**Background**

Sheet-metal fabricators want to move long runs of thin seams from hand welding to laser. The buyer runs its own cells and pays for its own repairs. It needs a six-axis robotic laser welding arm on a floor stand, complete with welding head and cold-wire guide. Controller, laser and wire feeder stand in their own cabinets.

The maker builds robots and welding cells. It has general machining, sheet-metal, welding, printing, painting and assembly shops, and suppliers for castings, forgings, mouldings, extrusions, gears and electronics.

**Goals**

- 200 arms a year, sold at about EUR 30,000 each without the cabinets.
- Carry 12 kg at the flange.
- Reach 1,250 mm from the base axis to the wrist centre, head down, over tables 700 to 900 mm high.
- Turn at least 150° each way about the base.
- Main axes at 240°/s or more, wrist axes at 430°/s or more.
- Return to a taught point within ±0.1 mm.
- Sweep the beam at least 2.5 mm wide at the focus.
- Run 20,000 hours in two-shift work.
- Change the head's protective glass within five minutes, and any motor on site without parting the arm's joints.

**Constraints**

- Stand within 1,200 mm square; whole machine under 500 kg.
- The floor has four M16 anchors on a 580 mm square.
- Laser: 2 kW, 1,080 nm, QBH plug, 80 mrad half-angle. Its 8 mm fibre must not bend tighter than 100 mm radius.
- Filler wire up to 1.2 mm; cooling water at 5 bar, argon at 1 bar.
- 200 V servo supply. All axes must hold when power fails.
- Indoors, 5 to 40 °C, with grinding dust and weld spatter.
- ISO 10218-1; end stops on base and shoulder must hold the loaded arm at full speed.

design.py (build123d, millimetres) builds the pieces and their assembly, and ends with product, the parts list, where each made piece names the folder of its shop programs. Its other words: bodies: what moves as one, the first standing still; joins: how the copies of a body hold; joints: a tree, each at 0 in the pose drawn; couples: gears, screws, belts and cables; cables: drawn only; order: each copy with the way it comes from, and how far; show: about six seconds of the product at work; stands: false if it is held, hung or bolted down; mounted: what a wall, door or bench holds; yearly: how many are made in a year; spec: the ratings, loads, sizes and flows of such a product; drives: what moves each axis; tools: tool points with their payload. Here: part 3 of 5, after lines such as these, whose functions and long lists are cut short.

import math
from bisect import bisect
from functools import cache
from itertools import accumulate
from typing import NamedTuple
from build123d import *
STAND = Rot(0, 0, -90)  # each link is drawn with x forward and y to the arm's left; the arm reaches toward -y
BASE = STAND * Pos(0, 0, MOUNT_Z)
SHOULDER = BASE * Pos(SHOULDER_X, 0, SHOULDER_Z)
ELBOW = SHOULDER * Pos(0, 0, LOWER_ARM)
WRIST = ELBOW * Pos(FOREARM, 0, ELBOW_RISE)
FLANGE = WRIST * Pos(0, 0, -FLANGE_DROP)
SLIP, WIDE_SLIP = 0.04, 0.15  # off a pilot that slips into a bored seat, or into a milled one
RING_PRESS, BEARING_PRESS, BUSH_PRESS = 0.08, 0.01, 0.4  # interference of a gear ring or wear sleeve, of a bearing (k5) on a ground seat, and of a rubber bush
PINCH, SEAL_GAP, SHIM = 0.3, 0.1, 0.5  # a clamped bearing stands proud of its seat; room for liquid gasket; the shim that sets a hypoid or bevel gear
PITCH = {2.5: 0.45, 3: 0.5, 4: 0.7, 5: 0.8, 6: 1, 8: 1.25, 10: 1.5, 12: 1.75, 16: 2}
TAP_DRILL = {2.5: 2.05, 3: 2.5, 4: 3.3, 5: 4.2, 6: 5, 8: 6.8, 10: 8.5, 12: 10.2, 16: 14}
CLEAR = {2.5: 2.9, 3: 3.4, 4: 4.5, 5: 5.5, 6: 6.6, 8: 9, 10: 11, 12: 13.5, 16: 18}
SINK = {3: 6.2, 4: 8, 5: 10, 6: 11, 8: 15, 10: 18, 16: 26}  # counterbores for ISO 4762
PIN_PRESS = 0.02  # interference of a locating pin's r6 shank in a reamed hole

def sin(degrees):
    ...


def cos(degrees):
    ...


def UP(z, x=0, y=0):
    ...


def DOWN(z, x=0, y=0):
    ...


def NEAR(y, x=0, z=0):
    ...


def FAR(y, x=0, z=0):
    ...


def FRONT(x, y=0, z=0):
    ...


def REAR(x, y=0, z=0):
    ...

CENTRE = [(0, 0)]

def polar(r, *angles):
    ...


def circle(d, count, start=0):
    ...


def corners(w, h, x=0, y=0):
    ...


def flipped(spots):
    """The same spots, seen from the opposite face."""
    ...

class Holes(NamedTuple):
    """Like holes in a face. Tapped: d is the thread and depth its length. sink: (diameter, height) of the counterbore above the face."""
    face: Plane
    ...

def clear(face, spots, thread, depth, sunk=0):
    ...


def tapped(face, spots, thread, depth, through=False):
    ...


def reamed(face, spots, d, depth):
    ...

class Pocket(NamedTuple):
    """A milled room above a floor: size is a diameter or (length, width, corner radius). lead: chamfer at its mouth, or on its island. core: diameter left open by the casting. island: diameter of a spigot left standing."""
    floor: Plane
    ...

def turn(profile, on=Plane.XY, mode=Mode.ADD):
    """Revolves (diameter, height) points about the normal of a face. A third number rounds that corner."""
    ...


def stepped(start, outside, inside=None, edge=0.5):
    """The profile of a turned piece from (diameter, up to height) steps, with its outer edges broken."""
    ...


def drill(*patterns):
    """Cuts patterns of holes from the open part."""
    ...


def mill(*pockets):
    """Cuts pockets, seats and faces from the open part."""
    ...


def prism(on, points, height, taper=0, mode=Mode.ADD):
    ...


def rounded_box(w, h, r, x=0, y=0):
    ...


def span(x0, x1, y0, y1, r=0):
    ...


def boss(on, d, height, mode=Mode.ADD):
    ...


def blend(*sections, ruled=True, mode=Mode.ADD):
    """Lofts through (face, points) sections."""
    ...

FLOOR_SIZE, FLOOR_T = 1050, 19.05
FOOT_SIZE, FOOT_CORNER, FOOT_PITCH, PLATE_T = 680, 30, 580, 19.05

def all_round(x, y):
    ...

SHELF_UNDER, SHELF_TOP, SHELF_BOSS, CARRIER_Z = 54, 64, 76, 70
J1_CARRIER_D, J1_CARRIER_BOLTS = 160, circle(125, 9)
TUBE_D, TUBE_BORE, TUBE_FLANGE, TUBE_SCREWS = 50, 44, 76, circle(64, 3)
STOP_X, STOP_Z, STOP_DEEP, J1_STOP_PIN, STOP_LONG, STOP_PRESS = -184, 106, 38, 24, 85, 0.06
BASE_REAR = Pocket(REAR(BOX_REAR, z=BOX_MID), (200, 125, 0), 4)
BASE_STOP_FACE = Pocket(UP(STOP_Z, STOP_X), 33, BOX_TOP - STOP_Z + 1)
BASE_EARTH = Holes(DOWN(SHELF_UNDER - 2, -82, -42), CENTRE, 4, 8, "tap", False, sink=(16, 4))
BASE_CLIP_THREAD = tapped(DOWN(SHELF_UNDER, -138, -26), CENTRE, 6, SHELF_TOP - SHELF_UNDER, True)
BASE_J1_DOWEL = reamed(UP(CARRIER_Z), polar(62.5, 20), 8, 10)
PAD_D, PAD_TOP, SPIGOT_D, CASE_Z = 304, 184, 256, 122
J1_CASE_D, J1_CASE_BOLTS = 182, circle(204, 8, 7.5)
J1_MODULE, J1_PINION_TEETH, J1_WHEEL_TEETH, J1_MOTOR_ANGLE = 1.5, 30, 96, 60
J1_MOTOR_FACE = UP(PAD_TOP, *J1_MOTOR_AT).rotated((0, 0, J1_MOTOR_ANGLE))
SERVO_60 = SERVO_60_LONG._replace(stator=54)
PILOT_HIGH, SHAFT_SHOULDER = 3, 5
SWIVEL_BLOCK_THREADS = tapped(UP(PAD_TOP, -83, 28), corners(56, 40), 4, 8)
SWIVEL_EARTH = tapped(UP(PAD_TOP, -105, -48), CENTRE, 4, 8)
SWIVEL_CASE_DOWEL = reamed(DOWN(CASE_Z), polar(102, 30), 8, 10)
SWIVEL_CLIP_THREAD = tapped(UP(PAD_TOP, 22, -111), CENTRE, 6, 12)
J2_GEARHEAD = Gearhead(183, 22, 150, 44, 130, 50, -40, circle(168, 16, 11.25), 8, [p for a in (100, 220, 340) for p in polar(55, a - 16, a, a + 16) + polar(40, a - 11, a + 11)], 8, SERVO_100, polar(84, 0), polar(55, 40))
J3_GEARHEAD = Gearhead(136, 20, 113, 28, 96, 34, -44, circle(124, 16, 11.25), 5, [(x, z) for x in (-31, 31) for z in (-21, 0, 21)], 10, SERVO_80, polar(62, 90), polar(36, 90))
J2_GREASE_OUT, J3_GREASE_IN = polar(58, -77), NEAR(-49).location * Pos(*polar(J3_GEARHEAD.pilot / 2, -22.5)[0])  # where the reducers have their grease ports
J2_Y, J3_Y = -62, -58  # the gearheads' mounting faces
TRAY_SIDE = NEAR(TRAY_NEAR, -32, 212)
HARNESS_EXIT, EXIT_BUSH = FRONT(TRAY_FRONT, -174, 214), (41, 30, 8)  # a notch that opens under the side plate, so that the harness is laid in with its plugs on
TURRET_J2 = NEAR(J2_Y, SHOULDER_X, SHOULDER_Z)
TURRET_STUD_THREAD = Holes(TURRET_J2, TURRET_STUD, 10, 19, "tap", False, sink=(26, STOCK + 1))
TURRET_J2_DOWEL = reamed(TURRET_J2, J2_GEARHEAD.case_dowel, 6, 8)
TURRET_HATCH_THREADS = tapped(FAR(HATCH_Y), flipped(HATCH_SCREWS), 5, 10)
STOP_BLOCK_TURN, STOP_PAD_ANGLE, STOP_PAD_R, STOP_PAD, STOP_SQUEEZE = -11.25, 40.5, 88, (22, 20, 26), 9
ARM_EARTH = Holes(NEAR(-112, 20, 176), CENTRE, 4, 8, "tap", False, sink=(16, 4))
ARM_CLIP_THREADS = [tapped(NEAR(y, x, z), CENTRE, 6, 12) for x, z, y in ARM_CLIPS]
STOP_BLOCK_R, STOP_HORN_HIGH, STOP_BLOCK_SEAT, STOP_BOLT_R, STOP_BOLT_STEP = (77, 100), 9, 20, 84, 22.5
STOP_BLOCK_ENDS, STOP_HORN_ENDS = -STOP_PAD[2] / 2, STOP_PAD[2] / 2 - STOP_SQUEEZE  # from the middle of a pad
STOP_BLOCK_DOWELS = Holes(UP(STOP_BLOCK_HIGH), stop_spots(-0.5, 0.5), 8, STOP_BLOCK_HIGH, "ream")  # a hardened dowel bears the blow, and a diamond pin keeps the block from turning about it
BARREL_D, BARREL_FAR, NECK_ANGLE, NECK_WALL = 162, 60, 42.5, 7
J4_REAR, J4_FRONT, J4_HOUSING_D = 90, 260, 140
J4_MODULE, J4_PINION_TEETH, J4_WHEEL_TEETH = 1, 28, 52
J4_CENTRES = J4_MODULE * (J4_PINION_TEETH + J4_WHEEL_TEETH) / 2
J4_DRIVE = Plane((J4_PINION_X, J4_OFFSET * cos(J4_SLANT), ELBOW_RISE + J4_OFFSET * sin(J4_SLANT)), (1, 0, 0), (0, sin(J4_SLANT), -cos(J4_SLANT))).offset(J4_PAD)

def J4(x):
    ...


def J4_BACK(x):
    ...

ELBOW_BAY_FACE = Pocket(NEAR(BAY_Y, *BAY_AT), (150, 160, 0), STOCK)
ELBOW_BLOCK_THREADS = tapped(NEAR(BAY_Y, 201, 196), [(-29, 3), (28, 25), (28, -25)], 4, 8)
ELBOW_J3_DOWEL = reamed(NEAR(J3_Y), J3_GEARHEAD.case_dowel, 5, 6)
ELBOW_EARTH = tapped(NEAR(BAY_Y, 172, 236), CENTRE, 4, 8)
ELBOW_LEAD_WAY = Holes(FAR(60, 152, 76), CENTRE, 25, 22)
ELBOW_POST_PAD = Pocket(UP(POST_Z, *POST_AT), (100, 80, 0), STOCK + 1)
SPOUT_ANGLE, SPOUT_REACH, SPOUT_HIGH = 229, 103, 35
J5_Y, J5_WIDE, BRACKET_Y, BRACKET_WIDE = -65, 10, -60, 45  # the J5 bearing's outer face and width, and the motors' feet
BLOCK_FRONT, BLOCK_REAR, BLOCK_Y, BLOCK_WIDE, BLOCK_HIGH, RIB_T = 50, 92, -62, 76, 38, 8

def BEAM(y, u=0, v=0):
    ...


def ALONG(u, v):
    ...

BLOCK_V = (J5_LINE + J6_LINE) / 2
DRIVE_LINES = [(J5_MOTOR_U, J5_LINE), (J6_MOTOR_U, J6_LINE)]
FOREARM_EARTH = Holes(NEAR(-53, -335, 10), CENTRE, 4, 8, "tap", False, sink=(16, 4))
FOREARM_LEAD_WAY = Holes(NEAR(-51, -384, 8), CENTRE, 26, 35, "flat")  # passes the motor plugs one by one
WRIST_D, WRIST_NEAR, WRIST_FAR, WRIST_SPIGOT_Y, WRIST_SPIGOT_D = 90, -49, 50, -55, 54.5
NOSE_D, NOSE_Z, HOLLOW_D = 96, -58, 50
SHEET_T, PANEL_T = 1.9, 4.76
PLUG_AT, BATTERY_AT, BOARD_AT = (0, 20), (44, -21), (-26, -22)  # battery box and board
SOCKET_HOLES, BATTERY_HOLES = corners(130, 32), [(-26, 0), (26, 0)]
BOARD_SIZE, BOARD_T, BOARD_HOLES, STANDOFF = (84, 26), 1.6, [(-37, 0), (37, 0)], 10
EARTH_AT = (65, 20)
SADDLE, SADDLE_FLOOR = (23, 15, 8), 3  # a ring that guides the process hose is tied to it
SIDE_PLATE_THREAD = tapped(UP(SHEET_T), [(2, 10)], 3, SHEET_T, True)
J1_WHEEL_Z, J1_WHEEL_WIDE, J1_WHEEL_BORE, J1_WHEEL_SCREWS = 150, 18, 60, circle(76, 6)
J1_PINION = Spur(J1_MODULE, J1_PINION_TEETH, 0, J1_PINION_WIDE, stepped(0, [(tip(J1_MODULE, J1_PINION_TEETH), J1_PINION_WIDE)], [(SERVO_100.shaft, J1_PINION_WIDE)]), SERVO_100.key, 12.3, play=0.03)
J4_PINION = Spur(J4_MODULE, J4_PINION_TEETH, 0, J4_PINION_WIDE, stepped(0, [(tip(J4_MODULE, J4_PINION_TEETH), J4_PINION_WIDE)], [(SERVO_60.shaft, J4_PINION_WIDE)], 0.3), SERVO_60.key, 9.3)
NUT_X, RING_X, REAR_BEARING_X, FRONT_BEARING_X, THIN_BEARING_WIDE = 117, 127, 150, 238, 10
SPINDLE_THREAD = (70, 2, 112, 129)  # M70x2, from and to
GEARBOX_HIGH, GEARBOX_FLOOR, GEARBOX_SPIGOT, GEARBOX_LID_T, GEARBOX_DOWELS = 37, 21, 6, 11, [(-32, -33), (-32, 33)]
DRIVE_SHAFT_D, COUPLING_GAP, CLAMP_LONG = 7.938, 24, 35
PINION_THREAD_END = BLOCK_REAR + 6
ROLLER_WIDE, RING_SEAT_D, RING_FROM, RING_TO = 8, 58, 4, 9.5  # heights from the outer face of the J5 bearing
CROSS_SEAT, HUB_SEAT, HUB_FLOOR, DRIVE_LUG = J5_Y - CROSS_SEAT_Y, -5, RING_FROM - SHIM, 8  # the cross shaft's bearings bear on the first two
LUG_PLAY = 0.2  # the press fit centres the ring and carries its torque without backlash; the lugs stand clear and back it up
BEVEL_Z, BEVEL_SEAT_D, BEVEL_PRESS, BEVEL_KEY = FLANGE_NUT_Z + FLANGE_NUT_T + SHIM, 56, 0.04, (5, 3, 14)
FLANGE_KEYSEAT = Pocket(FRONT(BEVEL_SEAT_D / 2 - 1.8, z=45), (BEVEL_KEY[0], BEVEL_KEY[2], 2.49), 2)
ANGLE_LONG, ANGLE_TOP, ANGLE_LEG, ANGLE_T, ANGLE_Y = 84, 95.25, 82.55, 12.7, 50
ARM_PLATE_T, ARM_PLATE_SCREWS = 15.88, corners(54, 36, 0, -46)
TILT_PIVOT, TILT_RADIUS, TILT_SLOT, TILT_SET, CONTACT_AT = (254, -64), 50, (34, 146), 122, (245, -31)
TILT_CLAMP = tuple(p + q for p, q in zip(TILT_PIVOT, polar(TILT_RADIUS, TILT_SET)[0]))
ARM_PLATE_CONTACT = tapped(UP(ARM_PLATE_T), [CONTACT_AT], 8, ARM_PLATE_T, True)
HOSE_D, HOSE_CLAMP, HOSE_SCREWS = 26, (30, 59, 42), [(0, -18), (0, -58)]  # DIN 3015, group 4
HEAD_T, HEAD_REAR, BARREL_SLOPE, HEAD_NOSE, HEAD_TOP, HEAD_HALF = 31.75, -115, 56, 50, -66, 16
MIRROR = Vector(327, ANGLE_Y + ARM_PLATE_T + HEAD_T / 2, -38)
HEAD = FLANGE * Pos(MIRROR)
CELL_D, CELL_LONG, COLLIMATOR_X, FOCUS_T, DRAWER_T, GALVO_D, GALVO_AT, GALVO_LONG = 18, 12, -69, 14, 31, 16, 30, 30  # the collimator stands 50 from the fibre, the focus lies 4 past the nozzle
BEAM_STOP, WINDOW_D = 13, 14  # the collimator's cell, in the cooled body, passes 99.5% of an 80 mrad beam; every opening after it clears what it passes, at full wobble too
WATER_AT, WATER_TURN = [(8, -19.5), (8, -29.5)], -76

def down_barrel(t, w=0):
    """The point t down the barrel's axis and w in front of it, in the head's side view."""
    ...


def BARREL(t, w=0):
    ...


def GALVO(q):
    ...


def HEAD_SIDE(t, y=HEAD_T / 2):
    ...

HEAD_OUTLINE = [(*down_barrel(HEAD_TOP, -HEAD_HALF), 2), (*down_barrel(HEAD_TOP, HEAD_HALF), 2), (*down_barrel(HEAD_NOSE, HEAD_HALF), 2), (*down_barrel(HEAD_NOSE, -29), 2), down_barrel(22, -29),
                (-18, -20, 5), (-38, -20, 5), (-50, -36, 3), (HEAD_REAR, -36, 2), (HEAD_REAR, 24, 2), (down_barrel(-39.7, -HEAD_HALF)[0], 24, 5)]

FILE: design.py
DRAWER_FACE = Plane(BARREL(DRAWER_T, HEAD_HALF).origin, (0, 1, 0), BARREL(0).x_dir)
DRAWER_SCREWS, WIRE_ARM_SCREWS = [(-11, -6), (11, 6)], [down_barrel(t, -22) for t in (30, 44)]
SENSOR_T, SENSOR_FLOOR, SENSOR_BOARD, SENSOR_HOLES, SENSOR_LID_SCREWS = -39, 9, (33, 20), [(-13, 0), (13, 0)], [(-22, 0), (22, 0)]
PITCH[20], TAP_DRILL[20] = 1, 19  # M20x1, for the fibre socket and the barrel

HEAD_BEAM_IN = Holes(REAR(HEAD_REAR), CENTRE, WINDOW_D, 2 - HEAD_REAR, "flat")
HEAD_COLLIMATOR_SEAT = Holes(REAR(HEAD_REAR), CENTRE, CELL_D, COLLIMATOR_X - HEAD_REAR, "flat")
HEAD_SOCKET_THREAD = Holes(REAR(HEAD_REAR + 2), CENTRE, 20, 7, "tap", False, sink=(20.5, 2))
HEAD_WATER_WAYS = Holes(REAR(HEAD_REAR), [(-y, z) for y, z in WATER_AT], TAP_DRILL[5], WATER_TURN - HEAD_REAR + 2, through=False)
HEAD_WATER_THREADS = tapped(REAR(HEAD_REAR), HEAD_WATER_WAYS.spots, 5, 6)
HEAD_WATER_TURN = Holes(DOWN(-36, WATER_TURN, WATER_AT[0][0]), CENTRE, TAP_DRILL[5], 18, through=False)
HEAD_WATER_PLUG = tapped(HEAD_WATER_TURN.face, CENTRE, 5, 11)
HEAD_BEAM_OUT = Holes(BARREL(HEAD_NOSE), CENTRE, WINDOW_D, HEAD_NOSE + 4, "flat")
HEAD_FOCUS_SEAT = Holes(BARREL(HEAD_NOSE), CENTRE, CELL_D, HEAD_NOSE - FOCUS_T, "flat")
HEAD_BARREL_THREAD = Holes(BARREL(HEAD_NOSE - 2), CENTRE, 20, 7, "tap", False, sink=(20.5, 2))
HEAD_GALVO_SEAT = Holes(GALVO(76), CENTRE, GALVO_D, 76 - GALVO_AT, "flat")
HEAD_MIRROR_WAY = Holes(GALVO(76), CENTRE, 14.5, 76 + 16, "flat")
DRAWER_SLOT = 5.6
HEAD_DRAWER_SLOT = Pocket(DRAWER_FACE.offset(-28), (26, DRAWER_SLOT, 2.5), 28)
HEAD_DRAWER_THREADS = tapped(DRAWER_FACE, DRAWER_SCREWS, 3, 5)
HEAD_TILT_THREADS = tapped(NEAR(-HEAD_T / 2, -MIRROR.X, -MIRROR.Z), [TILT_PIVOT, TILT_CLAMP], 6, 14)
HEAD_CELL_THREADS = tapped(FAR(HEAD_T / 2), flipped([(COLLIMATOR_X - CELL_LONG / 2, 0), down_barrel(FOCUS_T + CELL_LONG / 2)]), 4, 8, True)
HEAD_GALVO_THREAD = tapped(FAR(HEAD_T / 2), flipped(polar(40, 180 - BARREL_SLOPE / 2)), 4, 10, True)
GAS_T = 38.5
HEAD_GAS_THREAD = tapped(HEAD_SIDE(GAS_T), CENTRE, 5, 8, True)
HEAD_ARM_THREADS = tapped(FAR(HEAD_T / 2), flipped(WIRE_ARM_SCREWS), 4, 9)
HEAD_SENSOR_POCKET = Pocket(HEAD_SIDE(SENSOR_T, SENSOR_FLOOR), (SENSOR_BOARD[0] + 1, SENSOR_BOARD[1] + 1, 3.5), HEAD_T / 2 - SENSOR_FLOOR)
HEAD_SENSOR_THREADS = tapped(HEAD_SENSOR_POCKET.floor, SENSOR_HOLES, 2.5, 5.5)
HEAD_LID_THREADS = tapped(HEAD_SIDE(SENSOR_T), SENSOR_LID_SCREWS, 3, 5)


def make_head_body():
    with BuildPart() as head:
        prism(NEAR(HEAD_T / 2), HEAD_OUTLINE, HEAD_T)
        for patterns in ([HEAD_BEAM_IN, HEAD_WATER_WAYS], [HEAD_BEAM_OUT, HEAD_WATER_TURN], [HEAD_MIRROR_WAY], [HEAD_COLLIMATOR_SEAT, HEAD_FOCUS_SEAT, HEAD_GALVO_SEAT], [HEAD_SOCKET_THREAD, HEAD_BARREL_THREAD, HEAD_WATER_THREADS, HEAD_WATER_PLUG]):
            drill(*patterns)
        mill(HEAD_DRAWER_SLOT, HEAD_SENSOR_POCKET)
        drill(HEAD_DRAWER_THREADS, HEAD_TILT_THREADS, HEAD_CELL_THREADS, HEAD_GALVO_THREAD, HEAD_GAS_THREAD, HEAD_ARM_THREADS, HEAD_SENSOR_THREADS, HEAD_LID_THREADS)
    return head.part


def make_sensor_board():
    with BuildPart() as board:
        prism(UP(0), rounded_box(*SENSOR_BOARD, 3.5), BOARD_T)
        drill(Holes(UP(BOARD_T), SENSOR_HOLES, 2.7, BOARD_T))
    return board.part


SENSOR_LID_HOLES = clear(UP(SHEET_T), SENSOR_LID_SCREWS, 3, SHEET_T)
SENSOR_LEAD_WAY = Holes(UP(SHEET_T), CENTRE, 6, SHEET_T)


def make_sensor_lid():
    with BuildPart() as lid:
        prism(UP(0), rounded_box(52, 27, 3), SHEET_T)
        drill(SENSOR_LID_HOLES, SENSOR_LEAD_WAY)
    return lid.part


DRAWER_GRIP, DRAWER_BLADE, GLASS_D, GLASS_T, GLASS_SEAT = (30, 19, 6), (22, 5.2, 27.5), 18, 2, 3.6
DRAWER_GLASS_SEAT = Pocket(NEAR(GLASS_SEAT - DRAWER_BLADE[1] / 2, z=-HEAD_HALF), GLASS_D + 0.1, GLASS_SEAT)
DRAWER_WINDOW = Pocket(NEAR(DRAWER_BLADE[1] / 2, z=-HEAD_HALF), WINDOW_D, DRAWER_BLADE[1] - GLASS_SEAT)
DRAWER_HOLES = clear(UP(DRAWER_GRIP[2]), DRAWER_SCREWS, 3, DRAWER_GRIP[2])


def make_glass_drawer():
    with BuildPart() as drawer:
        prism(UP(0), rounded_box(*DRAWER_GRIP[:2], 3), DRAWER_GRIP[2])
        prism(DOWN(0), corners(*DRAWER_BLADE[:2]), DRAWER_BLADE[2])
        mill(DRAWER_GLASS_SEAT, DRAWER_WINDOW)
        drill(DRAWER_HOLES)
    return drawer.part


BARREL_LONG, BARREL_THREAD_END, NOZZLE_LONG, NOZZLE_THREAD = 96, -7.5, 30, 10
BARREL_LAND = DRAWER_T + DRAWER_SLOT / 2 - HEAD_NOSE  # its spigot ends flush with the drawer's slot, and squeezes the press ring onto the cover glass
GAS_GROOVE = (16, GAS_T - HEAD_NOSE - 2, GAS_T - HEAD_NOSE + 2)  # diameter, from and to; four holes lead the gas in below the glass
PRESS_RING_HIGH = GLASS_SEAT - GLASS_T + (DRAWER_SLOT - DRAWER_BLADE[1]) / 2
BARREL_PROFILE = stepped(BARREL_LAND, [(CELL_D - SLIP, BARREL_THREAD_END), (20, 0), (26, 9), (14, BARREL_LONG)], edge=0.4)
BARREL_GAS_HOLES = [Holes(Plane((*polar(GAS_GROOVE[0] / 2, a)[0], GAS_T - HEAD_NOSE), z_dir=(cos(a), sin(a), 0)), CENTRE, 2.5, 3) for a in (0, 90, 180, 270)]
BARREL_BORES = [Holes(DOWN(BARREL_LAND), CENTRE, 11.5, 84, through=False), Holes(UP(BARREL_LONG), CENTRE, TAP_DRILL[NOZZLE_THREAD], 32, through=False), Holes(DOWN(BARREL_LAND), CENTRE, 13.5, 22, through=False)]
BARREL_NOZZLE_THREAD = Holes(UP(BARREL_LONG - 3), CENTRE, NOZZLE_THREAD, 10, "tap", False, sink=(10.5, 3))
NOZZLE = [(0, -11), (8, -11), (NOZZLE_THREAD, -10), (NOZZLE_THREAD, 0), (13, 0), (14, 0.5), (14, 10), (6.5, NOZZLE_LONG), (0, NOZZLE_LONG)]
NOZZLE_BORES = [Holes(DOWN(-11), CENTRE, 4.5, NOZZLE_LONG + 11), Holes(DOWN(-11), CENTRE, 6.5, 33, through=False)]  # they clear the beam at full wobble


def make_barrel():
    with BuildPart() as barrel:
        turn(BARREL_PROFILE)
        turn(span(GAS_GROOVE[0], CELL_D + 1, *GAS_GROOVE[1:]), mode=Mode.SUBTRACT)
        drill(*BARREL_GAS_HOLES)
        for bore in (*BARREL_BORES, BARREL_NOZZLE_THREAD):
            drill(bore)
    return barrel.part


def make_nozzle():
    with BuildPart() as nozzle:
        turn(NOZZLE)
        for bore in NOZZLE_BORES:
            drill(bore)
    return nozzle.part


WIRE_ARM_T, WIRE_AT, WIRE_SLOPE = 6.35, down_barrel(126, -41), 20  # a wire of up to 1.2 passes the nozzle's rim and meets the beam within its depth of focus
WIRE_ARM = [(*down_barrel(t, w), r) for t, w, r in ((23, -16, 3), (121, -16, 8), (137, -44, 6), (124, -51, 6), (112, -28, 4), (23, -28, 3))]
WIRE_ARM_HOLES = clear(UP(WIRE_ARM_T), WIRE_ARM_SCREWS + [WIRE_AT], 4, WIRE_ARM_T)
WIRE_CLAMP_D, WIRE_CLAMP_END, WIRE_TUBE_D, WIRE_TUBE_BACK, WIRE_TUBE_FRONT, WIRE_TIP_LONG = 12, -9, 6.35, -46, 34, 24
WIRE_TUBE_WALL = 1.5
WIRE_CLAMP = stepped(WIRE_CLAMP_END, [(WIRE_CLAMP_D, HEAD_T / 2)])
WIRE_CLAMP_THREADS = [tapped(UP(HEAD_T / 2), CENTRE, 4, 9), tapped(DOWN(WIRE_CLAMP_END), CENTRE, 4, 6)]
WIRE_CLAMP_EYE = Holes(FRONT(WIRE_CLAMP_D / 2), CENTRE, 6.4, WIRE_CLAMP_D)
WIRE_TUBE_THREAD = tapped(UP(WIRE_TUBE_FRONT), CENTRE, 4, 8)
WIRE_TIP = [(0, -6), (3, -6), (4, -5.5), (4, 0), (5.4, 0), (6, 0.3), (6, 10), (3.6, WIRE_TIP_LONG), (0, WIRE_TIP_LONG)]
WIRE_TIP_BORES = [Holes(DOWN(-6), CENTRE, 2, 18, through=False), Holes(UP(WIRE_TIP_LONG), CENTRE, 1.5, 13, through=False)]
WIRE_LINE = Plane((WIRE_AT[0], 0, WIRE_AT[1]), (0, 1, 0), (cos(WIRE_SLOPE), 0, -sin(WIRE_SLOPE)))


def make_wire_arm():
    with BuildPart() as arm:
        prism(UP(0), WIRE_ARM, WIRE_ARM_T)
        drill(WIRE_ARM_HOLES)
    return arm.part


def make_wire_clamp():
    with BuildPart() as clamp:
        turn(WIRE_CLAMP)
        drill(*WIRE_CLAMP_THREADS)
        drill(WIRE_CLAMP_EYE)
    return clamp.part

def make_wire_tube():
    with BuildPart() as tube:
        boss(UP(WIRE_TUBE_BACK), WIRE_TUBE_D, WIRE_TUBE_FRONT - WIRE_TUBE_BACK)
        boss(UP(WIRE_TUBE_BACK), WIRE_TUBE_D - 2 * WIRE_TUBE_WALL, WIRE_TUBE_FRONT - WIRE_TUBE_BACK, Mode.SUBTRACT)
        boss(DOWN(WIRE_TUBE_FRONT), 4, WIRE_TUBE_THREAD.depth, Mode.SUBTRACT)
    return tube.part


def make_wire_tip():
    with BuildPart() as tip_piece:
        turn(WIRE_TIP)
        for bore in WIRE_TIP_BORES:
            drill(bore)
    return tip_piece.part


# ================================================================ bought parts, to their catalogue sizes
HEADS = {  # head diameter, head height, key
    "ISO4762": {2.5: (4.5, 2.5, 2), 3: (5.5, 3, 2.5), 4: (7, 4, 3), 5: (8.5, 5, 4), 6: (10, 6, 5), 8: (13, 8, 6), 10: (16, 10, 8), 16: (24, 16, 14)},
    "ISO7380": {3: (5.7, 1.65, 2), 4: (7.6, 2.2, 2.5), 5: (9.5, 2.75, 3), 6: (10.5, 3.3, 4), 8: (14, 4.4, 5)},
    "ISO10642": {3: (6.72, 1.86, 2), 5: (11.2, 3.1, 3), 8: (17.92, 4.96, 5)},
    "ISO4026": {4: (4, 0, 2), 5: (5, 0, 2.5), 6: (6, 0, 3), 8: (8, 0, 4), 10: (10, 0, 5)},
    "ISO4017": {16: (24, 10, 0)}}


@cache
def make_screw(standard, d, length):
    across, high, key = HEADS[standard][d]
    point = [(0, -length), (0.8 * d, -length), (d, 0.1 * d - length)]
    with BuildPart() as screw:
        if standard == "ISO4762":
            turn(point + [(d, 0), (across, 0), (across, 0.9 * high), (0.9 * across, high), (0, high)])
        elif standard == "ISO7380":
            turn(point + [(d, 0), (across, 0), (across, 0.15 * high), (0.8 * across, 0.6 * high), (0.45 * across, high), (0, high)])
        elif standard == "ISO10642":
            turn(point + [(d, -high), (across, 0), (0, 0)])
        else:
            turn(point + [(d, 0), (0, 0)])
        if key:
            prism(DOWN(high * (standard != "ISO10642")), circle(key / cos(30), 6), 0.55 * max(high, key), mode=Mode.SUBTRACT)
        else:
            prism(UP(0), circle(across / cos(30), 6), high)
    return screw.part


PLUG_SIZES = {5: (8, 3.5, 4, 2.5), 6: (10, 3, 5, 3), 8: (12, 4, 8, 4)}  # head diameter, head height, thread length, key


@cache
def make_blanking_plug(d):
    across, high, long, key = PLUG_SIZES[d]
    with BuildPart() as plug:
        turn(stepped(-long, [(d, 0), (across, high)], edge=0.4))
        prism(DOWN(high), circle(key / cos(30), 6), 0.7 * high, mode=Mode.SUBTRACT)
    return plug.part


@cache
def make_bush(bore, hole_d, long, collar=0):
    """A split rubber bush that grips a cable, below z = 0; its collar lies above."""
    with BuildPart() as bush:
        top = 2 if collar else 0
        turn(stepped(-long, [(hole_d + BUSH_PRESS, 0)] + [(collar, top)] * bool(collar), [(bore, top)]))
    return bush.part


BUSH_LIP = 2


@cache
def make_block_bush(bore, wide, low, high, long, lips=None):
    """A split rubber block that fills a notch and grips a cable along z, below z = 0. It reaches from low to high in y; lips, from and to in y, hold it on both faces of a thin wall."""
    with BuildPart() as bush:
        prism(UP(-long), span(-(wide + BUSH_PRESS) / 2, (wide + BUSH_PRESS) / 2, low, high), long)
        for z in (0, -long - BUSH_LIP) if lips else ():
            prism(UP(z), span(-wide / 2 - BUSH_LIP, wide / 2 + BUSH_LIP, *lips), BUSH_LIP)
        boss(UP(-long - BUSH_LIP), bore, long + 2 * BUSH_LIP, Mode.SUBTRACT)
    return bush.part


@cache
def make_ring(bore, outside, wide):
    """Washers, standoffs, dowels and glass."""
    with BuildPart() as ring:
        turn(stepped(0, [(outside, wide)], [(bore, wide)], 0 if bore else 0.1 * min(outside, wide)))
    return ring.part


@cache
def make_locating_pin(d, shank, long, diamond=True, play=SLIP):
    """A shank that is pressed in, and a head that slips into its hole. A diamond head bears only on two lands, toward +y and -y."""
    with BuildPart() as pin:
        turn(stepped(shank, [(d - play * diamond, long)], edge=0.1 * d))
        if diamond:
            prism(UP(shank), [(0.4 * d, 0), (0, 0.75 * d), (-0.4 * d, 0), (0, -0.75 * d)], long - shank, mode=Mode.INTERSECT)
        turn([(0, 0), (0.8 * d, 0), (d + PIN_PRESS, 0.1 * d), (d + PIN_PRESS, shank), (0, shank)])
    return pin.part


@cache
def make_bearing(bore, outside, wide, outer):
    """The inner or the outer ring."""
    split = bore + {BEARINGS["RB 4510"]: 0.45, BEARINGS["7001 A"]: 0.4}.get((bore, outside, wide), 0.32) * (outside - bore)
    with BuildPart() as ring:
        turn(stepped(0, [(outside, wide)], [(split + 0.1, wide)], 0.3) if outer else stepped(0, [(split, wide)], [(bore, wide)], 0))
    return ring.part


@cache
def make_seal(bore, outside, wide):
    """A radial lip seal, open toward z = 0."""
    rim = 0.25 * (outside - bore)
    with BuildPart() as seal:
        turn([(outside, 0), (outside, wide), (bore + rim, wide), (bore, 0.3 * wide), (bore, 0.1 * wide), (bore + 1.6 * rim, 0.1 * wide), (bore + 2 * rim, 0.7 * wide), (outside - rim, 0.7 * wide), (outside - rim, 0)])
    return seal.part


@cache
def make_key(wide, high, long):
    with BuildPart() as key:
        with BuildSketch():
            SlotOverall(long, wide, rotation=90)
        extrude(amount=high)
    return key.part


def shaft_thread(m):
    return tapped(UP(m.shaft_end), CENTRE, m.end_screw, 2 * m.end_screw)


def motor_sockets(m):
    """Power with brake, and encoder."""
    return [Vector(0.36 * m.frame, side * 0.2 * m.frame, -m.stator - m.brake - 0.75 * m.encoder) for side in (1, -1)]


def motor_block(m, start, length):
    with BuildSketch(DOWN(-start)) as plan:
        Rectangle(m.frame, m.frame)
        Circle(m.diagonal / 2, mode=Mode.INTERSECT)
        with Locations(*circle(m.bolt_circle + 0.14 * m.frame, 4, 45)):
            Circle(0.07 * m.frame + m.screw, mode=Mode.SUBTRACT)
    extrude(plan.sketch, length)


@cache
def make_motor_stator(m):
    with BuildPart() as stator:
        with BuildSketch(DOWN(0)):
            Rectangle(m.frame, m.frame)
            Circle(m.diagonal / 2, mode=Mode.INTERSECT)
        extrude(amount=m.flange)
        motor_block(m, m.flange, m.stator - m.flange)
        boss(UP(0), m.pilot - SLIP, PILOT_HIGH)
        turn([(0, PILOT_HIGH), (m.shaft + 5.1, PILOT_HIGH), (m.shaft + 5.1, -m.flange), (0.52 * m.frame, -m.flange), (0.52 * m.frame, -m.stator), (0, -m.stator)], mode=Mode.SUBTRACT)
        drill(clear(DOWN(-m.flange), m.bolts, m.screw, m.flange))
    return stator.part


@cache
def make_motor_rotor(m):
    core, disc = 0.52 * m.frame - 1, -m.stator - 0.3 * m.brake
    with BuildPart() as rotor:
        turn(stepped(-m.stator - m.brake - 4, [(m.shaft, disc - 4), (0.6 * m.frame, disc), (m.shaft, 4 - m.stator), (core, -m.flange - 4), (m.shaft + 5, SHAFT_SHOULDER), (m.shaft - 0.01, m.shaft_end)]))
        prism(UP(SHAFT_SHOULDER + 2), span(m.shaft / 2 - 2, m.shaft / 2 + 0.4 * m.key, -m.key / 2, m.key / 2), m.shaft_end - SHAFT_SHOULDER - 4)
        drill(shaft_thread(m))
    return rotor.part


@cache
def make_motor_brake(m):
    with BuildPart() as brake:
        motor_block(m, m.stator, m.brake)
        boss(DOWN(-m.stator), m.shaft + 0.1, m.brake, Mode.SUBTRACT)
        boss(DOWN(-m.stator), 0.6 * m.frame + 2, 0.3 * m.brake + 4.5, Mode.SUBTRACT)
    return brake.part


@cache
def make_motor_encoder(m):
    back = -m.stator - m.brake
    with BuildPart() as encoder:
        turn([(0, -m.length), (0.6 * m.frame, -m.length, 4), (0.6 * m.frame, back), (m.shaft + 1, back), (m.shaft + 1, back - 5), (0, back - 5)])
        for socket in motor_sockets(m):
            prism(UP(socket.Z), span(0.1 * m.frame + 8, socket.X + 0.08 * m.frame, socket.Y - 0.08 * m.frame, socket.Y + 0.08 * m.frame, 1.5), back - socket.Z)
    return encoder.part


def gearhead_motor_threads(g):
    return tapped(DOWN(g.motor_face), g.motor.bolts, g.motor.screw, 2 * g.motor.screw)


def gearhead_arm_threads(g):
    return tapped(UP(g.output), g.arm_bolts, g.arm_screw, 20)


def make_gearhead_case(g):
    with BuildPart() as case:
        turn(stepped(g.motor_face, [(g.pilot - 6, -20), (g.pilot - WIDE_SLIP, 0), (g.flange_d, g.flange), (g.pilot, g.front)],
                     [(g.motor.pilot, g.motor_face + 4), (44, -18), (g.carrier + 0.1, 0), (g.carrier + 8.2, 10), (g.carrier + 0.1, g.front)], 0.8))
        pin = TURRET_J2_DOWEL if g is J2_GEARHEAD else ELBOW_J3_DOWEL
        drill(clear(UP(g.flange), g.case_bolts, g.case_screw, g.flange), gearhead_motor_threads(g), reamed(DOWN(0), flipped(g.case_dowel), pin.d, pin.depth + 1))
        if g is J2_GEARHEAD:
            drill(reamed(UP(g.flange).rotated((0, 0, STOP_BLOCK_TURN)), STOP_BLOCK_DOWELS.spots, 8, 10))
        if g is J3_GEARHEAD:  # grease inlet, from the pilot to the room behind the carrier
            port = NEAR(J3_Y).to_local_coords(J3_GREASE_IN.position)
            inside = Vector(port.X, port.Y) * (g.carrier + 2) / g.pilot
            drill(Holes(Plane(port, z_dir=(port.X, port.Y, 0)).offset(1), CENTRE, 4, 11))
            drill(Holes(UP(port.Z + 3, inside.X, inside.Y), CENTRE, 5, 13))
    return case.part


def make_gearhead_carrier(g):
    with BuildPart() as carrier:
        turn(stepped(-17, [(g.carrier - SLIP, 0.05), (g.carrier + 8, 9.95), (g.carrier - SLIP, g.output)], [(34, g.output)], 0.8))
        drill(gearhead_arm_threads(g), reamed(UP(g.output), g.arm_dowel, 8, 11))
        if g is J2_GEARHEAD:
            drill(Holes(UP(g.output), J2_GREASE_OUT, 5, g.output + 17))
    return carrier.part


INPUT_GEAR_LONG = 61


@cache
def make_input_gear(m):
    with BuildPart() as gear:
        turn(stepped(0, [(32, 36), (22, INPUT_GEAR_LONG)], [(m.shaft, 31), (CLEAR[m.end_screw], INPUT_GEAR_LONG)]))
        prism(UP(0), span(0, J1_PINION.keyway_to, -m.key / 2, m.key / 2), 31, mode=Mode.SUBTRACT)
    return gear.part


J1_FLANGE_T = 22
J1_CARRIER_THREADS = tapped(DOWN(CARRIER_Z), J1_CARRIER_BOLTS, 10, 20)
J1_CASE_HOLES = clear(DOWN(CASE_Z - J1_FLANGE_T), J1_CASE_BOLTS, 10, J1_FLANGE_T)
J1_SLEEVE_THREADS = tapped(UP(J1_WHEEL_Z), J1_WHEEL_SCREWS, 5, 10, True)


def make_j1_reducer_case():
    with BuildPart() as case:
        turn(stepped(SHELF_BOSS + 2, [(J1_CASE_D - WIDE_SLIP, CASE_Z - J1_FLANGE_T), (222, CASE_Z), (J1_CASE_D - WIDE_SLIP, CASE_Z + 14)], [(J1_CARRIER_D + 0.1, 100), (J1_CARRIER_D + 8.2, 112), (J1_CARRIER_D + 0.1, CASE_Z + 14)], 0.8))
        drill(J1_CASE_HOLES, reamed(UP(CASE_Z), flipped(SWIVEL_CASE_DOWEL.spots), 8, 11))
    return case.part


def make_j1_reducer_carrier():
    with BuildPart() as carrier:
        turn(stepped(CARRIER_Z, [(J1_CARRIER_D - SLIP, 100.05), (J1_CARRIER_D + 8, 111.95), (J1_CARRIER_D - SLIP, CASE_Z + 12)], [(57, 108), (76.1, 118), (70, CASE_Z + 12)], 0.8))
        drill(J1_CARRIER_THREADS, reamed(DOWN(CARRIER_Z), flipped(BASE_J1_DOWEL.spots), 8, 11))
    return carrier.part


def make_j1_centre_gear():
    with BuildPart() as sleeve:
        turn(stepped(108.05, [(76, 117.95), (69.9, J1_WHEEL_Z - 10), (90, J1_WHEEL_Z), (J1_WHEEL_BORE - SLIP, J1_WHEEL_Z + 8)], [(TUBE_D + 4, J1_WHEEL_Z + 8)]))
        drill(J1_SLEEVE_THREADS)
    return sleeve.part


# Hypoid and bevel sets come from a gear maker, lapped in pairs, and run in closed grease rooms; a shim behind each pinion sets the contact, and one under each ring the backlash. Their teeth aren't drawn
def make_j4_hypoid_ring():
    with BuildPart() as ring:
        turn(stepped(RING_X, [(116, RING_X + 12), (88, REAR_BEARING_X - 2), (81, REAR_BEARING_X - SHIM)], [(72, REAR_BEARING_X - 1.5), (75.2, REAR_BEARING_X - SHIM)]))
        prism(UP(RING_X), span(0, 38.4, -4, 4), REAR_BEARING_X - RING_X, mode=Mode.SUBTRACT)
    return ring.part


J4_KEY, J4_SHAFT_END, END_WASHER_T = FRONT(3.5, z=GEARBOX_FLOOR + 7.5), GEARBOX_HIGH, 2.5
J4_SHAFT_THREAD = tapped(UP(J4_SHAFT_END - 0.8), CENTRE, 5, 11)


def make_j4_hypoid_pinion():
    with BuildPart() as pinion:
        turn(stepped(-30, [(21.5, -14), (18, -GEARBOX_SPIGOT - SHIM), (12, J4_SHAFT_THREAD.face.origin.Z)]))
        add(J4_KEY.location * make_key(4, 4, 12), mode=Mode.SUBTRACT)
        drill(J4_SHAFT_THREAD)
    return pinion.part


def make_end_washer():
    with BuildPart() as washer:
        turn([(6.2, 0), (15.5, 0), (15.5, END_WASHER_T), (11.2, END_WASHER_T)])
    return washer.part


def make_j5_hypoid_ring():
    with BuildPart() as ring:
        turn(stepped(RING_FROM, [(84, RING_TO)], [(RING_SEAT_D, RING_TO)]))
        for side in (1, -1):
            prism(UP(RING_FROM), corners(DRIVE_LUG - LUG_PLAY, 5, y=side * 28), RING_TO - RING_FROM)
    return ring.part


def square_drive(z, height, mode):
    """The four flats, 9 across, by which the J6 ring drives the cross shaft."""
    for flat in zip(*(all_round(*corner) for corner in span(4.5, 6.2, -4.2, 4.2))):
        prism(UP(z), flat, height, mode=mode)


def make_j6_hypoid_ring():
    with BuildPart() as ring:
        turn(stepped(RING_FROM - 0.5, [(18, 4.5), (48, RING_TO)], [(12, RING_TO)], 0.3))
        square_drive(4.5, RING_TO - 4.5, Mode.ADD)
    return ring.part


PINION_THREAD, PINION_NUT_T = (12, 1), 4
PINION_NECK = 11  # carries the overhung teeth, and passes over the J5 ring
PINION_THREAD_START = BLOCK_REAR - 1.5 * PINION_THREAD[1]  # it runs on under the inner ring, so that the nut sets the bearings with any shim


def make_wrist_pinion(tip_u, end_u):
    """From its tip back through the pinion block; behind it a thread takes the lock nut, and a plain tail the coupling."""
    with BuildPart() as pinion:
        turn(stepped(tip_u, [(12, tip_u + 15), (PINION_NECK, BLOCK_FRONT - 4), (17, BLOCK_FRONT - SHIM), (12, PINION_THREAD_END), (DRIVE_SHAFT_D, end_u)], edge=0.4))
    return pinion.part


@cache
def make_pinion_nut():
    with BuildPart() as nut:
        turn([(12, 0), (17, 0), (22, 1.3), (22, PINION_NUT_T), (12, PINION_NUT_T)])
        add([Rot(0, 0, a) * Pos(11, 0, 2) * Box(4, 3, 6, mode=Mode.PRIVATE) for a in (0, 90, 180, 270)], mode=Mode.SUBTRACT)
    return nut.part


def make_clamp_coupling():
    with BuildPart() as coupling:
        turn(stepped(0, [(24, CLAMP_LONG)], [(DRIVE_SHAFT_D, CLAMP_LONG)]))
        prism(UP(0), span(0, 13, -0.5, 0.5), CLAMP_LONG, mode=Mode.SUBTRACT)
    return coupling.part


CROSS_SHAFT_THREAD, BEVEL_BACK = tapped(UP(RING_TO - 0.5), CENTRE, 4, 10), -27.5


def make_bevel_pinion():
    with BuildPart() as pinion:
        turn([(0, -36), (26, -36), (32, -29), (30, BEVEL_BACK - 0.5), (18, BEVEL_BACK - 0.5), (18, BEVEL_BACK), (12, BEVEL_BACK), (12, RING_TO - 0.5), (0, RING_TO - 0.5)])
        square_drive(4, 6, Mode.SUBTRACT)
        drill(CROSS_SHAFT_THREAD)
    return pinion.part


def make_bevel_ring():
    with BuildPart() as ring:
        turn([(BEVEL_SEAT_D + 1, BEVEL_Z), (66, BEVEL_Z), (66, 48), (71, 50), (71, 58), (59, 61), (BEVEL_SEAT_D, 60), (BEVEL_SEAT_D, BEVEL_Z + 0.5)])
        prism(UP(BEVEL_Z), span(0, FLANGE_KEYSEAT.floor.origin.X + BEVEL_KEY[1] + 0.1, -BEVEL_KEY[0] / 2, BEVEL_KEY[0] / 2), 26, mode=Mode.SUBTRACT)
    return ring.part


def make_lock_nut():
    with BuildPart() as nut:
        turn(stepped(0, [(85, RING_X - NUT_X)], [(SPINDLE_THREAD[0], RING_X - NUT_X)]))
        add([Rot(0, 0, a) * Pos(42.5, 0, 5) * Box(6, 8, 12, mode=Mode.PRIVATE) for a in (0, 90, 180, 270)], mode=Mode.SUBTRACT)
    return nut.part


@cache
def make_coupling():
    m = SERVO_60
    with BuildPart() as coupling:
        turn(stepped(8, [(27, 20), (24, 21), (27, 27), (24, 28), (27, 40)], [(m.shaft, m.shaft_end + 1), (DRIVE_SHAFT_D, 40)], 0.3))
        prism(UP(8), span(0, J4_PINION.keyway_to, -m.key / 2, m.key / 2), m.shaft_end - 8, mode=Mode.SUBTRACT)
    return coupling.part


STOP_SLEEVE, CLIP_T, HARNESS_D = (32, 46), 1.5, 22


def make_j1_stop_pad():
    with BuildPart() as pad:
        turn(stepped(0, [STOP_SLEEVE], [(J1_STOP_PIN - BUSH_PRESS, STOP_SLEEVE[1])]))
    return pad.part


@cache
def make_j2_stop_pad():
    with BuildPart() as pad:
        prism(UP(0), rounded_box(*STOP_PAD[:2], 1), STOP_PAD[2])
    return pad.part


def make_tie_saddle():
    long, wide, high = SADDLE
    with BuildPart() as saddle:
        prism(UP(0), rounded_box(long, wide, 2), high)
        prism(NEAR(wide / 2), span(-9, -4, 3, 5), wide, mode=Mode.SUBTRACT)
        drill(Holes(UP(SADDLE_FLOOR), CENTRE, CLEAR[3], SADDLE_FLOOR, sink=(SINK[3], high - SADDLE_FLOOR)))
    return saddle.part


def clip_reach(d):
    return d / 2 + 11


@cache
def make_harness_clip(d):
    with BuildPart() as clip:
        boss(NEAR(7, clip_reach(d), d / 2 + CLIP_T), d + 2 * CLIP_T, 14)
        prism(UP(0), span(-7, clip_reach(d), -7, 7), CLIP_T)
        boss(NEAR(7, clip_reach(d), d / 2 + CLIP_T), d, 14, Mode.SUBTRACT)
        drill(clear(UP(CLIP_T), CENTRE, 6, CLIP_T))
    return clip.part


def make_hose_clamp():
    long, wide, high = HOSE_CLAMP
    with BuildPart() as clamp:
        prism(UP(0), rounded_box(long, wide, 6), high)
        boss(FRONT(-long / 2, z=high / 2), HOSE_D, long, Mode.SUBTRACT)
        drill(clear(UP(high), [(0, y - MIRROR.Z) for _, y in HOSE_SCREWS], 6, high))
    return clamp.part


UNION_LONG, UNION_GRIP, LINER_D = 30, 12, 5


def make_liner_union():
    with BuildPart() as union:
        turn(stepped(-UNION_GRIP, [(11, -2), (8, 2), (11, UNION_LONG - UNION_GRIP)], [(WIRE_TUBE_D, 0), (3, 4), (LINER_D, UNION_LONG - UNION_GRIP)]))
    return union.part


class Port(NamedTuple):
    """A keyed round socket of a connector block, and the size of its plug. An angled plug's barrel points along the face's x."""
    face: Plane
    d: float
    long: float
    angled: bool = False

    @property
    def tail(self):
        """Where the cable leaves the plug."""
        return self.face.location * (FRONT(self.long, z=self.d / 2 + 1) if self.angled else UP(self.long)).location


JUNCTION_EAR, PLUG_NOSE, TURRET_BLOCK_SIZE, ELBOW_BLOCK_SIZE = 4, 8, (118, 28, 50), (70, 64, 10)
PORT_Y, PORT_Z = TURRET_BLOCK_SIZE[1] / 2, 31
TURRET_PORTS = {  # the first two look to the tray's side plate, the others are reached through the hatch
    "Trunk plug": [Port(NEAR(-PORT_Y, x, PORT_Z), 26, 36) for x in (-12, 16, 44)], "Harness plug": [Port(NEAR(-PORT_Y, -42, PORT_Z), 32, 40)],
    "Power lead plug": [Port(UP(TURRET_BLOCK_SIZE[2], x), 20, 30) for x in (20, 45)], "Encoder lead plug": [Port(FAR(PORT_Y, x, PORT_Z), 16, 26) for x in (-1, 23)]}
ELBOW_PORTS = {name: [Port(UP(ELBOW_BLOCK_SIZE[2], *spot).rotated((0, 0, angle)), d, 22, True)] for name, spot, angle, d in (
    ("Elbow harness plug", (-12.5, -13), SPOUT_ANGLE, 28), ("Wrist lead plug", (-14, 17), 205, 22), ("Neck lead plug", (19, 0), 262, 26))}
NECK_LEADS = list(zip((8, 6, 6, 6), circle(14, 4, 135)))  # power and encoder of J3, then of J4, and where they lie in their bush


def plug_nose(face, d, mode):
    boss(face, d - 6, -PLUG_NOSE, mode)
    prism(face, span(0, d / 2 - 1.5, -1.5, 1.5), -PLUG_NOSE, mode=mode)


def sockets(ports):
    for port in (port for like in ports.values() for port in like):
        plug_nose(port.face, port.d, Mode.SUBTRACT)


def make_turret_block():
    long, wide, high = TURRET_BLOCK_SIZE
    with BuildPart() as block:
        prism(UP(0), rounded_box(68, 52, 4), JUNCTION_EAR)
        prism(UP(0), rounded_box(long, wide, 3), high)
        sockets(TURRET_PORTS)
        drill(clear(UP(JUNCTION_EAR), SWIVEL_BLOCK_THREADS.spots, 4, JUNCTION_EAR))
    return block.part


def make_elbow_block():
    long, wide, high = ELBOW_BLOCK_SIZE
    with BuildPart() as block:
        prism(UP(0), rounded_box(long, wide, 4), high)
        sockets(ELBOW_PORTS)
        drill(clear(UP(JUNCTION_EAR), ELBOW_BLOCK_THREADS.spots, 4, JUNCTION_EAR, sunk=high - JUNCTION_EAR))
    return block.part


@cache
def make_round_plug(d, long, angled):
    with BuildPart() as plug:
        if angled:
            turn([(0, 0), (d, 0), (d, d + 1, 4), (0, d + 1)])
            turn(stepped(0, [(d - 2, long)], edge=1), FRONT(0, z=d / 2 + 1))
        else:
            turn(stepped(0, [(d, 0.6 * long), (d - 4, long)], edge=1))
        plug_nose(UP(0), d, Mode.ADD)
    return plug.part


def make_neck_bush():
    with BuildPart() as bush:
        turn(stepped(-8, [(ELBOW_LEAD_WAY.d + BUSH_PRESS, 0)]))
        drill(*(Holes(UP(0), [spot], d, 8) for d, spot in NECK_LEADS))
    return bush.part


SOCKET_FLANGE, SOCKET_HIGH, HOOD_HIGH = 4, 14, 60


def make_base_socket():
    with BuildPart() as socket:
        prism(UP(0), rounded_box(140, 43, 4), SOCKET_FLANGE)
        prism(UP(0), rounded_box(117, 40, 4), SOCKET_HIGH)
        prism(DOWN(0), rounded_box(111, 34, 2), 18)
        drill(clear(UP(SOCKET_FLANGE), SOCKET_HOLES, 4, SOCKET_FLANGE))
    return socket.part


def make_base_plug():
    with BuildPart() as plug:
        blend((UP(SOCKET_FLANGE + 2), rounded_box(120, 46, 6)), (UP(36), rounded_box(120, 46, 6)), (UP(HOOD_HIGH), rounded_box(84, 42, 10)))
        prism(UP(0), rounded_box(117, 40, 4), SOCKET_HIGH, mode=Mode.SUBTRACT)
        prism(UP(HOOD_HIGH), circle(44, 6), 8)
        turn(stepped(HOOD_HIGH + 8, [(36, HOOD_HIGH + 20)], edge=3))
    return plug.part


def make_base_latch():
    with BuildPart() as latch:
        prism(FRONT(-63), [(-6, 10, 4), (32, 10, 3), (32, 24, 3), (-6, 20, 4)], 126)
        prism(UP(0), span(-60, 60, -10, 26), 30, mode=Mode.SUBTRACT)
    return latch.part


def make_battery_box():
    with BuildPart() as box:
        prism(UP(0), rounded_box(62, 38, 4), SOCKET_FLANGE)
        prism(UP(12), rounded_box(34, 34, 2), -66)
        drill(clear(UP(SOCKET_FLANGE), BATTERY_HOLES, 4, SOCKET_FLANGE))
    return box.part


EYE_AT = 18


def make_eye_bolt():
    with BuildPart() as eye:
        turn(stepped(-13, [(8, 0), (20, 5)]))
        add(NEAR(0, z=EYE_AT).location * Solid.make_torus(14, 4))
    return eye.part


@cache
def make_fitting():
    with BuildPart() as fitting:
        turn(stepped(-4, [(5, 0), (9.5, 16)], [(2.5, 4), (6, 16)], 0.4))
    return fitting.part


@cache
def make_lead_tie():
    with BuildPart() as tie:
        turn(span(13.4, 15.8, -1.8, 1.8))
        prism(UP(-2.5), span(7.2, 12.5, -2.5, 2.5), 5)
    return tie.part


HOSE_RING_BORE, HOSE_RING_WIRE = 30, 4
HOSE_RING_R = (HOSE_RING_BORE + HOSE_RING_WIRE) / 2


@cache
def make_hose_ring():
    with BuildPart() as ring:
        Torus(HOSE_RING_R, HOSE_RING_WIRE / 2)
    return ring.part


LUG_T, LUG_REACH = 1, 22


def make_ring_terminal(stud):
    with BuildPart() as terminal:
        boss(UP(0), 2 * stud, LUG_T)
        prism(UP(0), span(-LUG_REACH, 0, -2.5, 2.5), LUG_T)
        boss(FRONT(-LUG_REACH, z=2.9), 5.5, 10)
        boss(UP(0), stud + 0.4, LUG_T, Mode.SUBTRACT)
    return terminal.part


QBH_LONG, QBH_PLUG_LONG = 50, 75
QBH_PORTS = tapped(NEAR(-12, z=QBH_LONG + 22), [(0, -9), (0, 9)], 5, 5)  # the cooling water of the fibre's end


def make_fibre_socket():
    with BuildPart() as socket:
        turn(stepped(-8, [(20, 0), (27, 22), (25, 24), (27, 36), (25, 38), (27, 46), (22, QBH_LONG)], [(12, 10), (15, QBH_LONG)]))
    return socket.part


def make_fibre_plug():
    with BuildPart() as plug:
        turn(stepped(10, [(15, QBH_LONG), (20, QBH_LONG + 45), (14, QBH_LONG + QBH_PLUG_LONG)]))
        prism(QBH_PORTS.face, rounded_box(12, 32, 3), -8)
        drill(QBH_PORTS)
        boss(UP(QBH_LONG + 13, y=-5), 3, 18, Mode.SUBTRACT)
    return plug.part


@cache
def make_lens_cell(aperture):
    with BuildPart() as cell:
        turn(stepped(0, [(CELL_D - SLIP, CELL_LONG)], [(aperture, 4), (15, 8), (aperture, CELL_LONG)], 0.15))
    return cell.part


@cache
def make_lens():
    with BuildPart() as lens:
        with BuildSketch(Plane.XZ):
            with BuildLine():
                Polyline((0, 8), (7.5, 8), (7.5, 5.5))
                ThreePointArc((7.5, 5.5), (3.8, 4.4), (0, 4.05))
                Line((0, 4.05), (0, 8))
            make_face()
        revolve()
    return lens.part


def make_galvo():
    with BuildPart() as case:
        turn(stepped(GALVO_AT, [(GALVO_D - SLIP, GALVO_AT + GALVO_LONG)], [(3.05, GALVO_AT + 4), (7, GALVO_AT + 22), (0, GALVO_AT + GALVO_LONG)]))
    return case.part


def make_galvo_mirror():
    with BuildPart() as rotor:
        turn(stepped(19, [(3, GALVO_AT + 4.05), (6.5, GALVO_AT + 21.9)], edge=0))
        prism(NEAR(0), [(-3, -15), (3, -15), (6.5, -8), (6.5, 8), (2.5, 22), (-2.5, 22), (-6.5, 8), (-6.5, -8)], 1.5)  # its face lies on the crossing of the bores and takes all that the collimator passes; its shaft stands outside the beam
    return rotor.part


# ================================================================ where things sit
def on(frame, face):
    return frame * face.location


def rise(height):
    return Pos(0, 0, height)


def headings(points):
    """The way that a cable takes through each of its points."""
    legs = [(Vector(b) - Vector(a)).normalized() for a, b in zip(points, points[1:])]
    return [(a + b).normalized() for a, b in zip(legs[:1] + legs, legs + legs[-1:])]


def ring_on(points, k, toward):
    """A ring round a cable at one of its points, with its x toward what it hangs from."""
    along = headings(points)[k]
    return Plane(points[k], Vector(toward) - along * along.dot(Vector(toward)), along)


OVER = Rot(0, 180, 0)
FLOOR, TOP_PLATE = STAND * rise(FLOOR_T), BASE * rise(-PLATE_T)
PANEL = on(BASE, BASE_REAR.floor)
SOCKET, BATTERY_BOX = (PANEL * Pos(*at, PANEL_T) for at in (PLUG_AT, BATTERY_AT))
BATTERY_BOARD = on(PANEL, DOWN(PANEL_T - STANDOFF, *BOARD_AT))
EARTH_LUG = on(PANEL, DOWN(0, *EARTH_AT)) * Rot(0, 0, -90)
ARM_LUG = on(SHOULDER, ARM_EARTH.face) * Rot(0, 0, -90)
BASE_LUG, SWIVEL_LUG = on(BASE, BASE_EARTH.face), on(BASE, SWIVEL_EARTH.face) * Rot(0, 0, 180)
ELBOW_LUG, FOREARM_LUG = on(ELBOW, ELBOW_EARTH.face) * Rot(0, 0, 180), on(WRIST, FOREARM_EARTH.face)
CABLE_TUBE_AT = BASE * rise(SHELF_UNDER + 2)
HATCH, J1_BUSH, TURRET_BUSH = on(BASE, TURRET_HATCH_THREADS.face), on(BASE, DOWN(150)), on(BASE, HARNESS_EXIT) * Rot(0, 0, 90)
NECK_BUSH, FOREARM_BUSH = on(ELBOW, ELBOW_LEAD_WAY.face.offset(-5)), on(WRIST, FOREARM_LEAD_WAY.face.offset(-8))
J1_STOP, SPARE_STOP = on(BASE, BASE_STOP_FACE.floor), BASE * TURRET_STUD_THREAD.places[0]
J2_FLANGE = on(BASE, TURRET_J2) * rise(J2_GEARHEAD.flange)
STOP_BLOCK = J2_FLANGE * Rot(0, 0, STOP_BLOCK_TURN)
STOP_PADS = [on(STOP_BLOCK, Plane((*polar(STOP_PAD_R, a)[0], STOP_HORN_HIGH + STOP_PAD[1] / 2), (*polar(1, a)[0], 0), (*polar(1, a + side * 90)[0], 0)).offset(STOP_BLOCK_ENDS))
             for side in (1, -1) for a in [side * STOP_PAD_ANGLE - 90]]
SADDLE_SEAT = on(BASE, TRAY_SIDE) * SIDE_PLATE_THREAD.places[0]
BASE_CLIP, TURRET_CLIP = on(BASE, BASE_CLIP_THREAD.face) * Rot(0, 0, -90), on(BASE, SWIVEL_CLIP_THREAD.face) * Rot(0, 0, 90)
TURRET_BLOCK, ELBOW_BLOCK = on(BASE, SWIVEL_BLOCK_THREADS.face), on(ELBOW, ELBOW_BLOCK_THREADS.face)
PORTS = {name: (link, frame, like) for link, frame, ports in (("turret", TURRET_BLOCK, TURRET_PORTS), ("elbow", ELBOW_BLOCK, ELBOW_PORTS)) for name, like in ports.items()}
CLIPS = [on(SHOULDER, h.face) for h in ARM_CLIP_THREADS]
DOME, GUARD, POST_FOOT = on(ELBOW, ELBOW_BAY_FACE.floor), on(ELBOW, Plane((0, BARREL_FAR, 0), (-1, 0, 0), (0, 1, 0))), on(ELBOW, ELBOW_POST_PAD.floor)

J1_MOTOR = on(BASE, J1_MOTOR_FACE) * OVER
J1_ROTOR = J1_MOTOR * Rot(0, 0, 180 / J1_PINION_TEETH)
J2_GEAR, J3_GEAR = on(BASE, TURRET_J2), on(ELBOW, NEAR(J3_Y))
J2_MOTOR, J3_MOTOR = J2_GEAR * rise(J2_GEARHEAD.motor_face) * Rot(0, 0, 180), J3_GEAR * rise(J3_GEARHEAD.motor_face)

J4_AXIS, J4_CAP, J4_BOX = on(ELBOW, J4(0)), on(ELBOW, J4_BACK(J4_REAR)), on(ELBOW, J4_DRIVE)
J4_LID = J4_BOX * rise(GEARBOX_HIGH)
J4_MOTOR = J4_LID * Pos(-J4_CENTRES, 0, GEARBOX_LID_T) * Rot(180, 0, 0)
J4_ROTOR = J4_MOTOR * Rot(0, 0, 180 / J4_PINION_TEETH)
J5_AXIS, J6_NOSE, WRIST_END = on(WRIST, NEAR(J5_Y)), on(WRIST, DOWN(NOSE_Z)), on(WRIST, FAR(WRIST_FAR))
PINION_BLOCK = on(WRIST, BEAM(BLOCK_Y, BLOCK_REAR, BLOCK_V))
BRACKETS = [on(WRIST, ALONG(u, v)) for u, v in DRIVE_LINES]
J5_MOTOR, J6_MOTOR = (place * Rot(0, 0, 180) for place in BRACKETS)
J5_SHAFT, J6_SHAFT = (on(WRIST, ALONG(0, v)) * Rot(180, 0, -90) for _, v in DRIVE_LINES)
J5_TIP, J6_TIP = 22, 8  # from the wrist centre to the tips of the hypoid pinions

HEAD_PLATE = on(FLANGE, NEAR(ANGLE_Y + ARM_PLATE_T))
CONTACT, CONTACT_TURN = HEAD_PLATE * ARM_PLATE_CONTACT.places[0], 35
FIBRE, COLLIMATOR, FOCUS, WOBBLE = (on(HEAD, face) for face in (REAR(HEAD_REAR), REAR(COLLIMATOR_X), BARREL(FOCUS_T), GALVO(0)))
DRAWER, SENSOR, SENSOR_LID, GAS = (on(HEAD, face) for face in (DRAWER_FACE, HEAD_SENSOR_POCKET.floor, HEAD_LID_THREADS.face, HEAD_GAS_THREAD.face))
WATER = [HEAD * place for place in HEAD_WATER_THREADS.places]
FIBRE_PLUG = FIBRE * Rot(0, 0, -90)
FIBRE_WATER = [FIBRE_PLUG * place for place in QBH_PORTS.places]
HOSE_CLAMP_AT = on(FLANGE, FAR(ANGLE_Y + ARM_PLATE_T, z=MIRROR.Z))
NOZZLE_SEAT = on(HEAD, BARREL(HEAD_NOSE + BARREL_LONG))
WIRE_ARM_AT, WIRE_GUIDE = on(HEAD, NEAR(HEAD_T / 2 + WIRE_ARM_T)), on(HEAD, WIRE_LINE)
WIRE_CLAMP_AT = on(HEAD, Plane(WIRE_LINE.origin, WIRE_LINE.z_dir, (0, 1, 0)))
UNION = WIRE_GUIDE * rise(WIRE_TUBE_BACK) * OVER
HOSE_UP = [(-16, -243, -101), (-54, -226, 194), (-48, -208, 541), (-30, -184, 781), (2, -168, 1000)]  # past the turret and the lower arm
HOSE_OVER = [(58, -112, 1202), (136, -30, 1352), (200, 16, 1398), (283, 64, 1404), (362, 94, 1366)]  # past the post
J3_LOOP, ELBOW_FAR = [(140, 100, 48), (138, 110, 4), (122, 112, -26), (102, 112, -38)], Plane(on(ELBOW, FAR(0))).z_dir
LEAD_TIES = [on(ELBOW, ring_on(J3_LOOP, k, (1, 0, -1))) for k in (1, 2)]
TRAY_RING = on(BASE, ring_on(HOSE_UP, 1, (1, 0.6, 0)))
POST_RINGS = [on(BASE, ring_on(HOSE_OVER, k, (0, 0, 1))) for k in (2, 3)]


# ================================================================ screws
# Screws go in with threadlocker, save the earth screws, whose toothed terminals lie on bare spot faces. Screws that reach a grease room, and the machined faces that close one or carry a cover, get anaerobic sealant, which has no piece
class Screws(NamedTuple):
    link: str
    standard: str
    d: float
    length: float
    places: list
    finish: str = "blackened steel"


def seats(frame, *patterns, lift=0):
    return [frame * place * rise(lift) for h in patterns for place in h.places]


def motor_seats(frame, m):
    return [on(frame, DOWN(-m.flange, *spot)) for spot in m.bolts]


CAP, BUTTON, SUNK, GRUB, HEX = "ISO4762", "ISO7380", "ISO10642", "ISO4026", "ISO4017"
YELLOW, BLACK, ZINC, GREY, AMBER = "#e3c61c paint", "#1c1c1e paint", "zinc steel", "#85888b paint", "#d8b420 plastic"
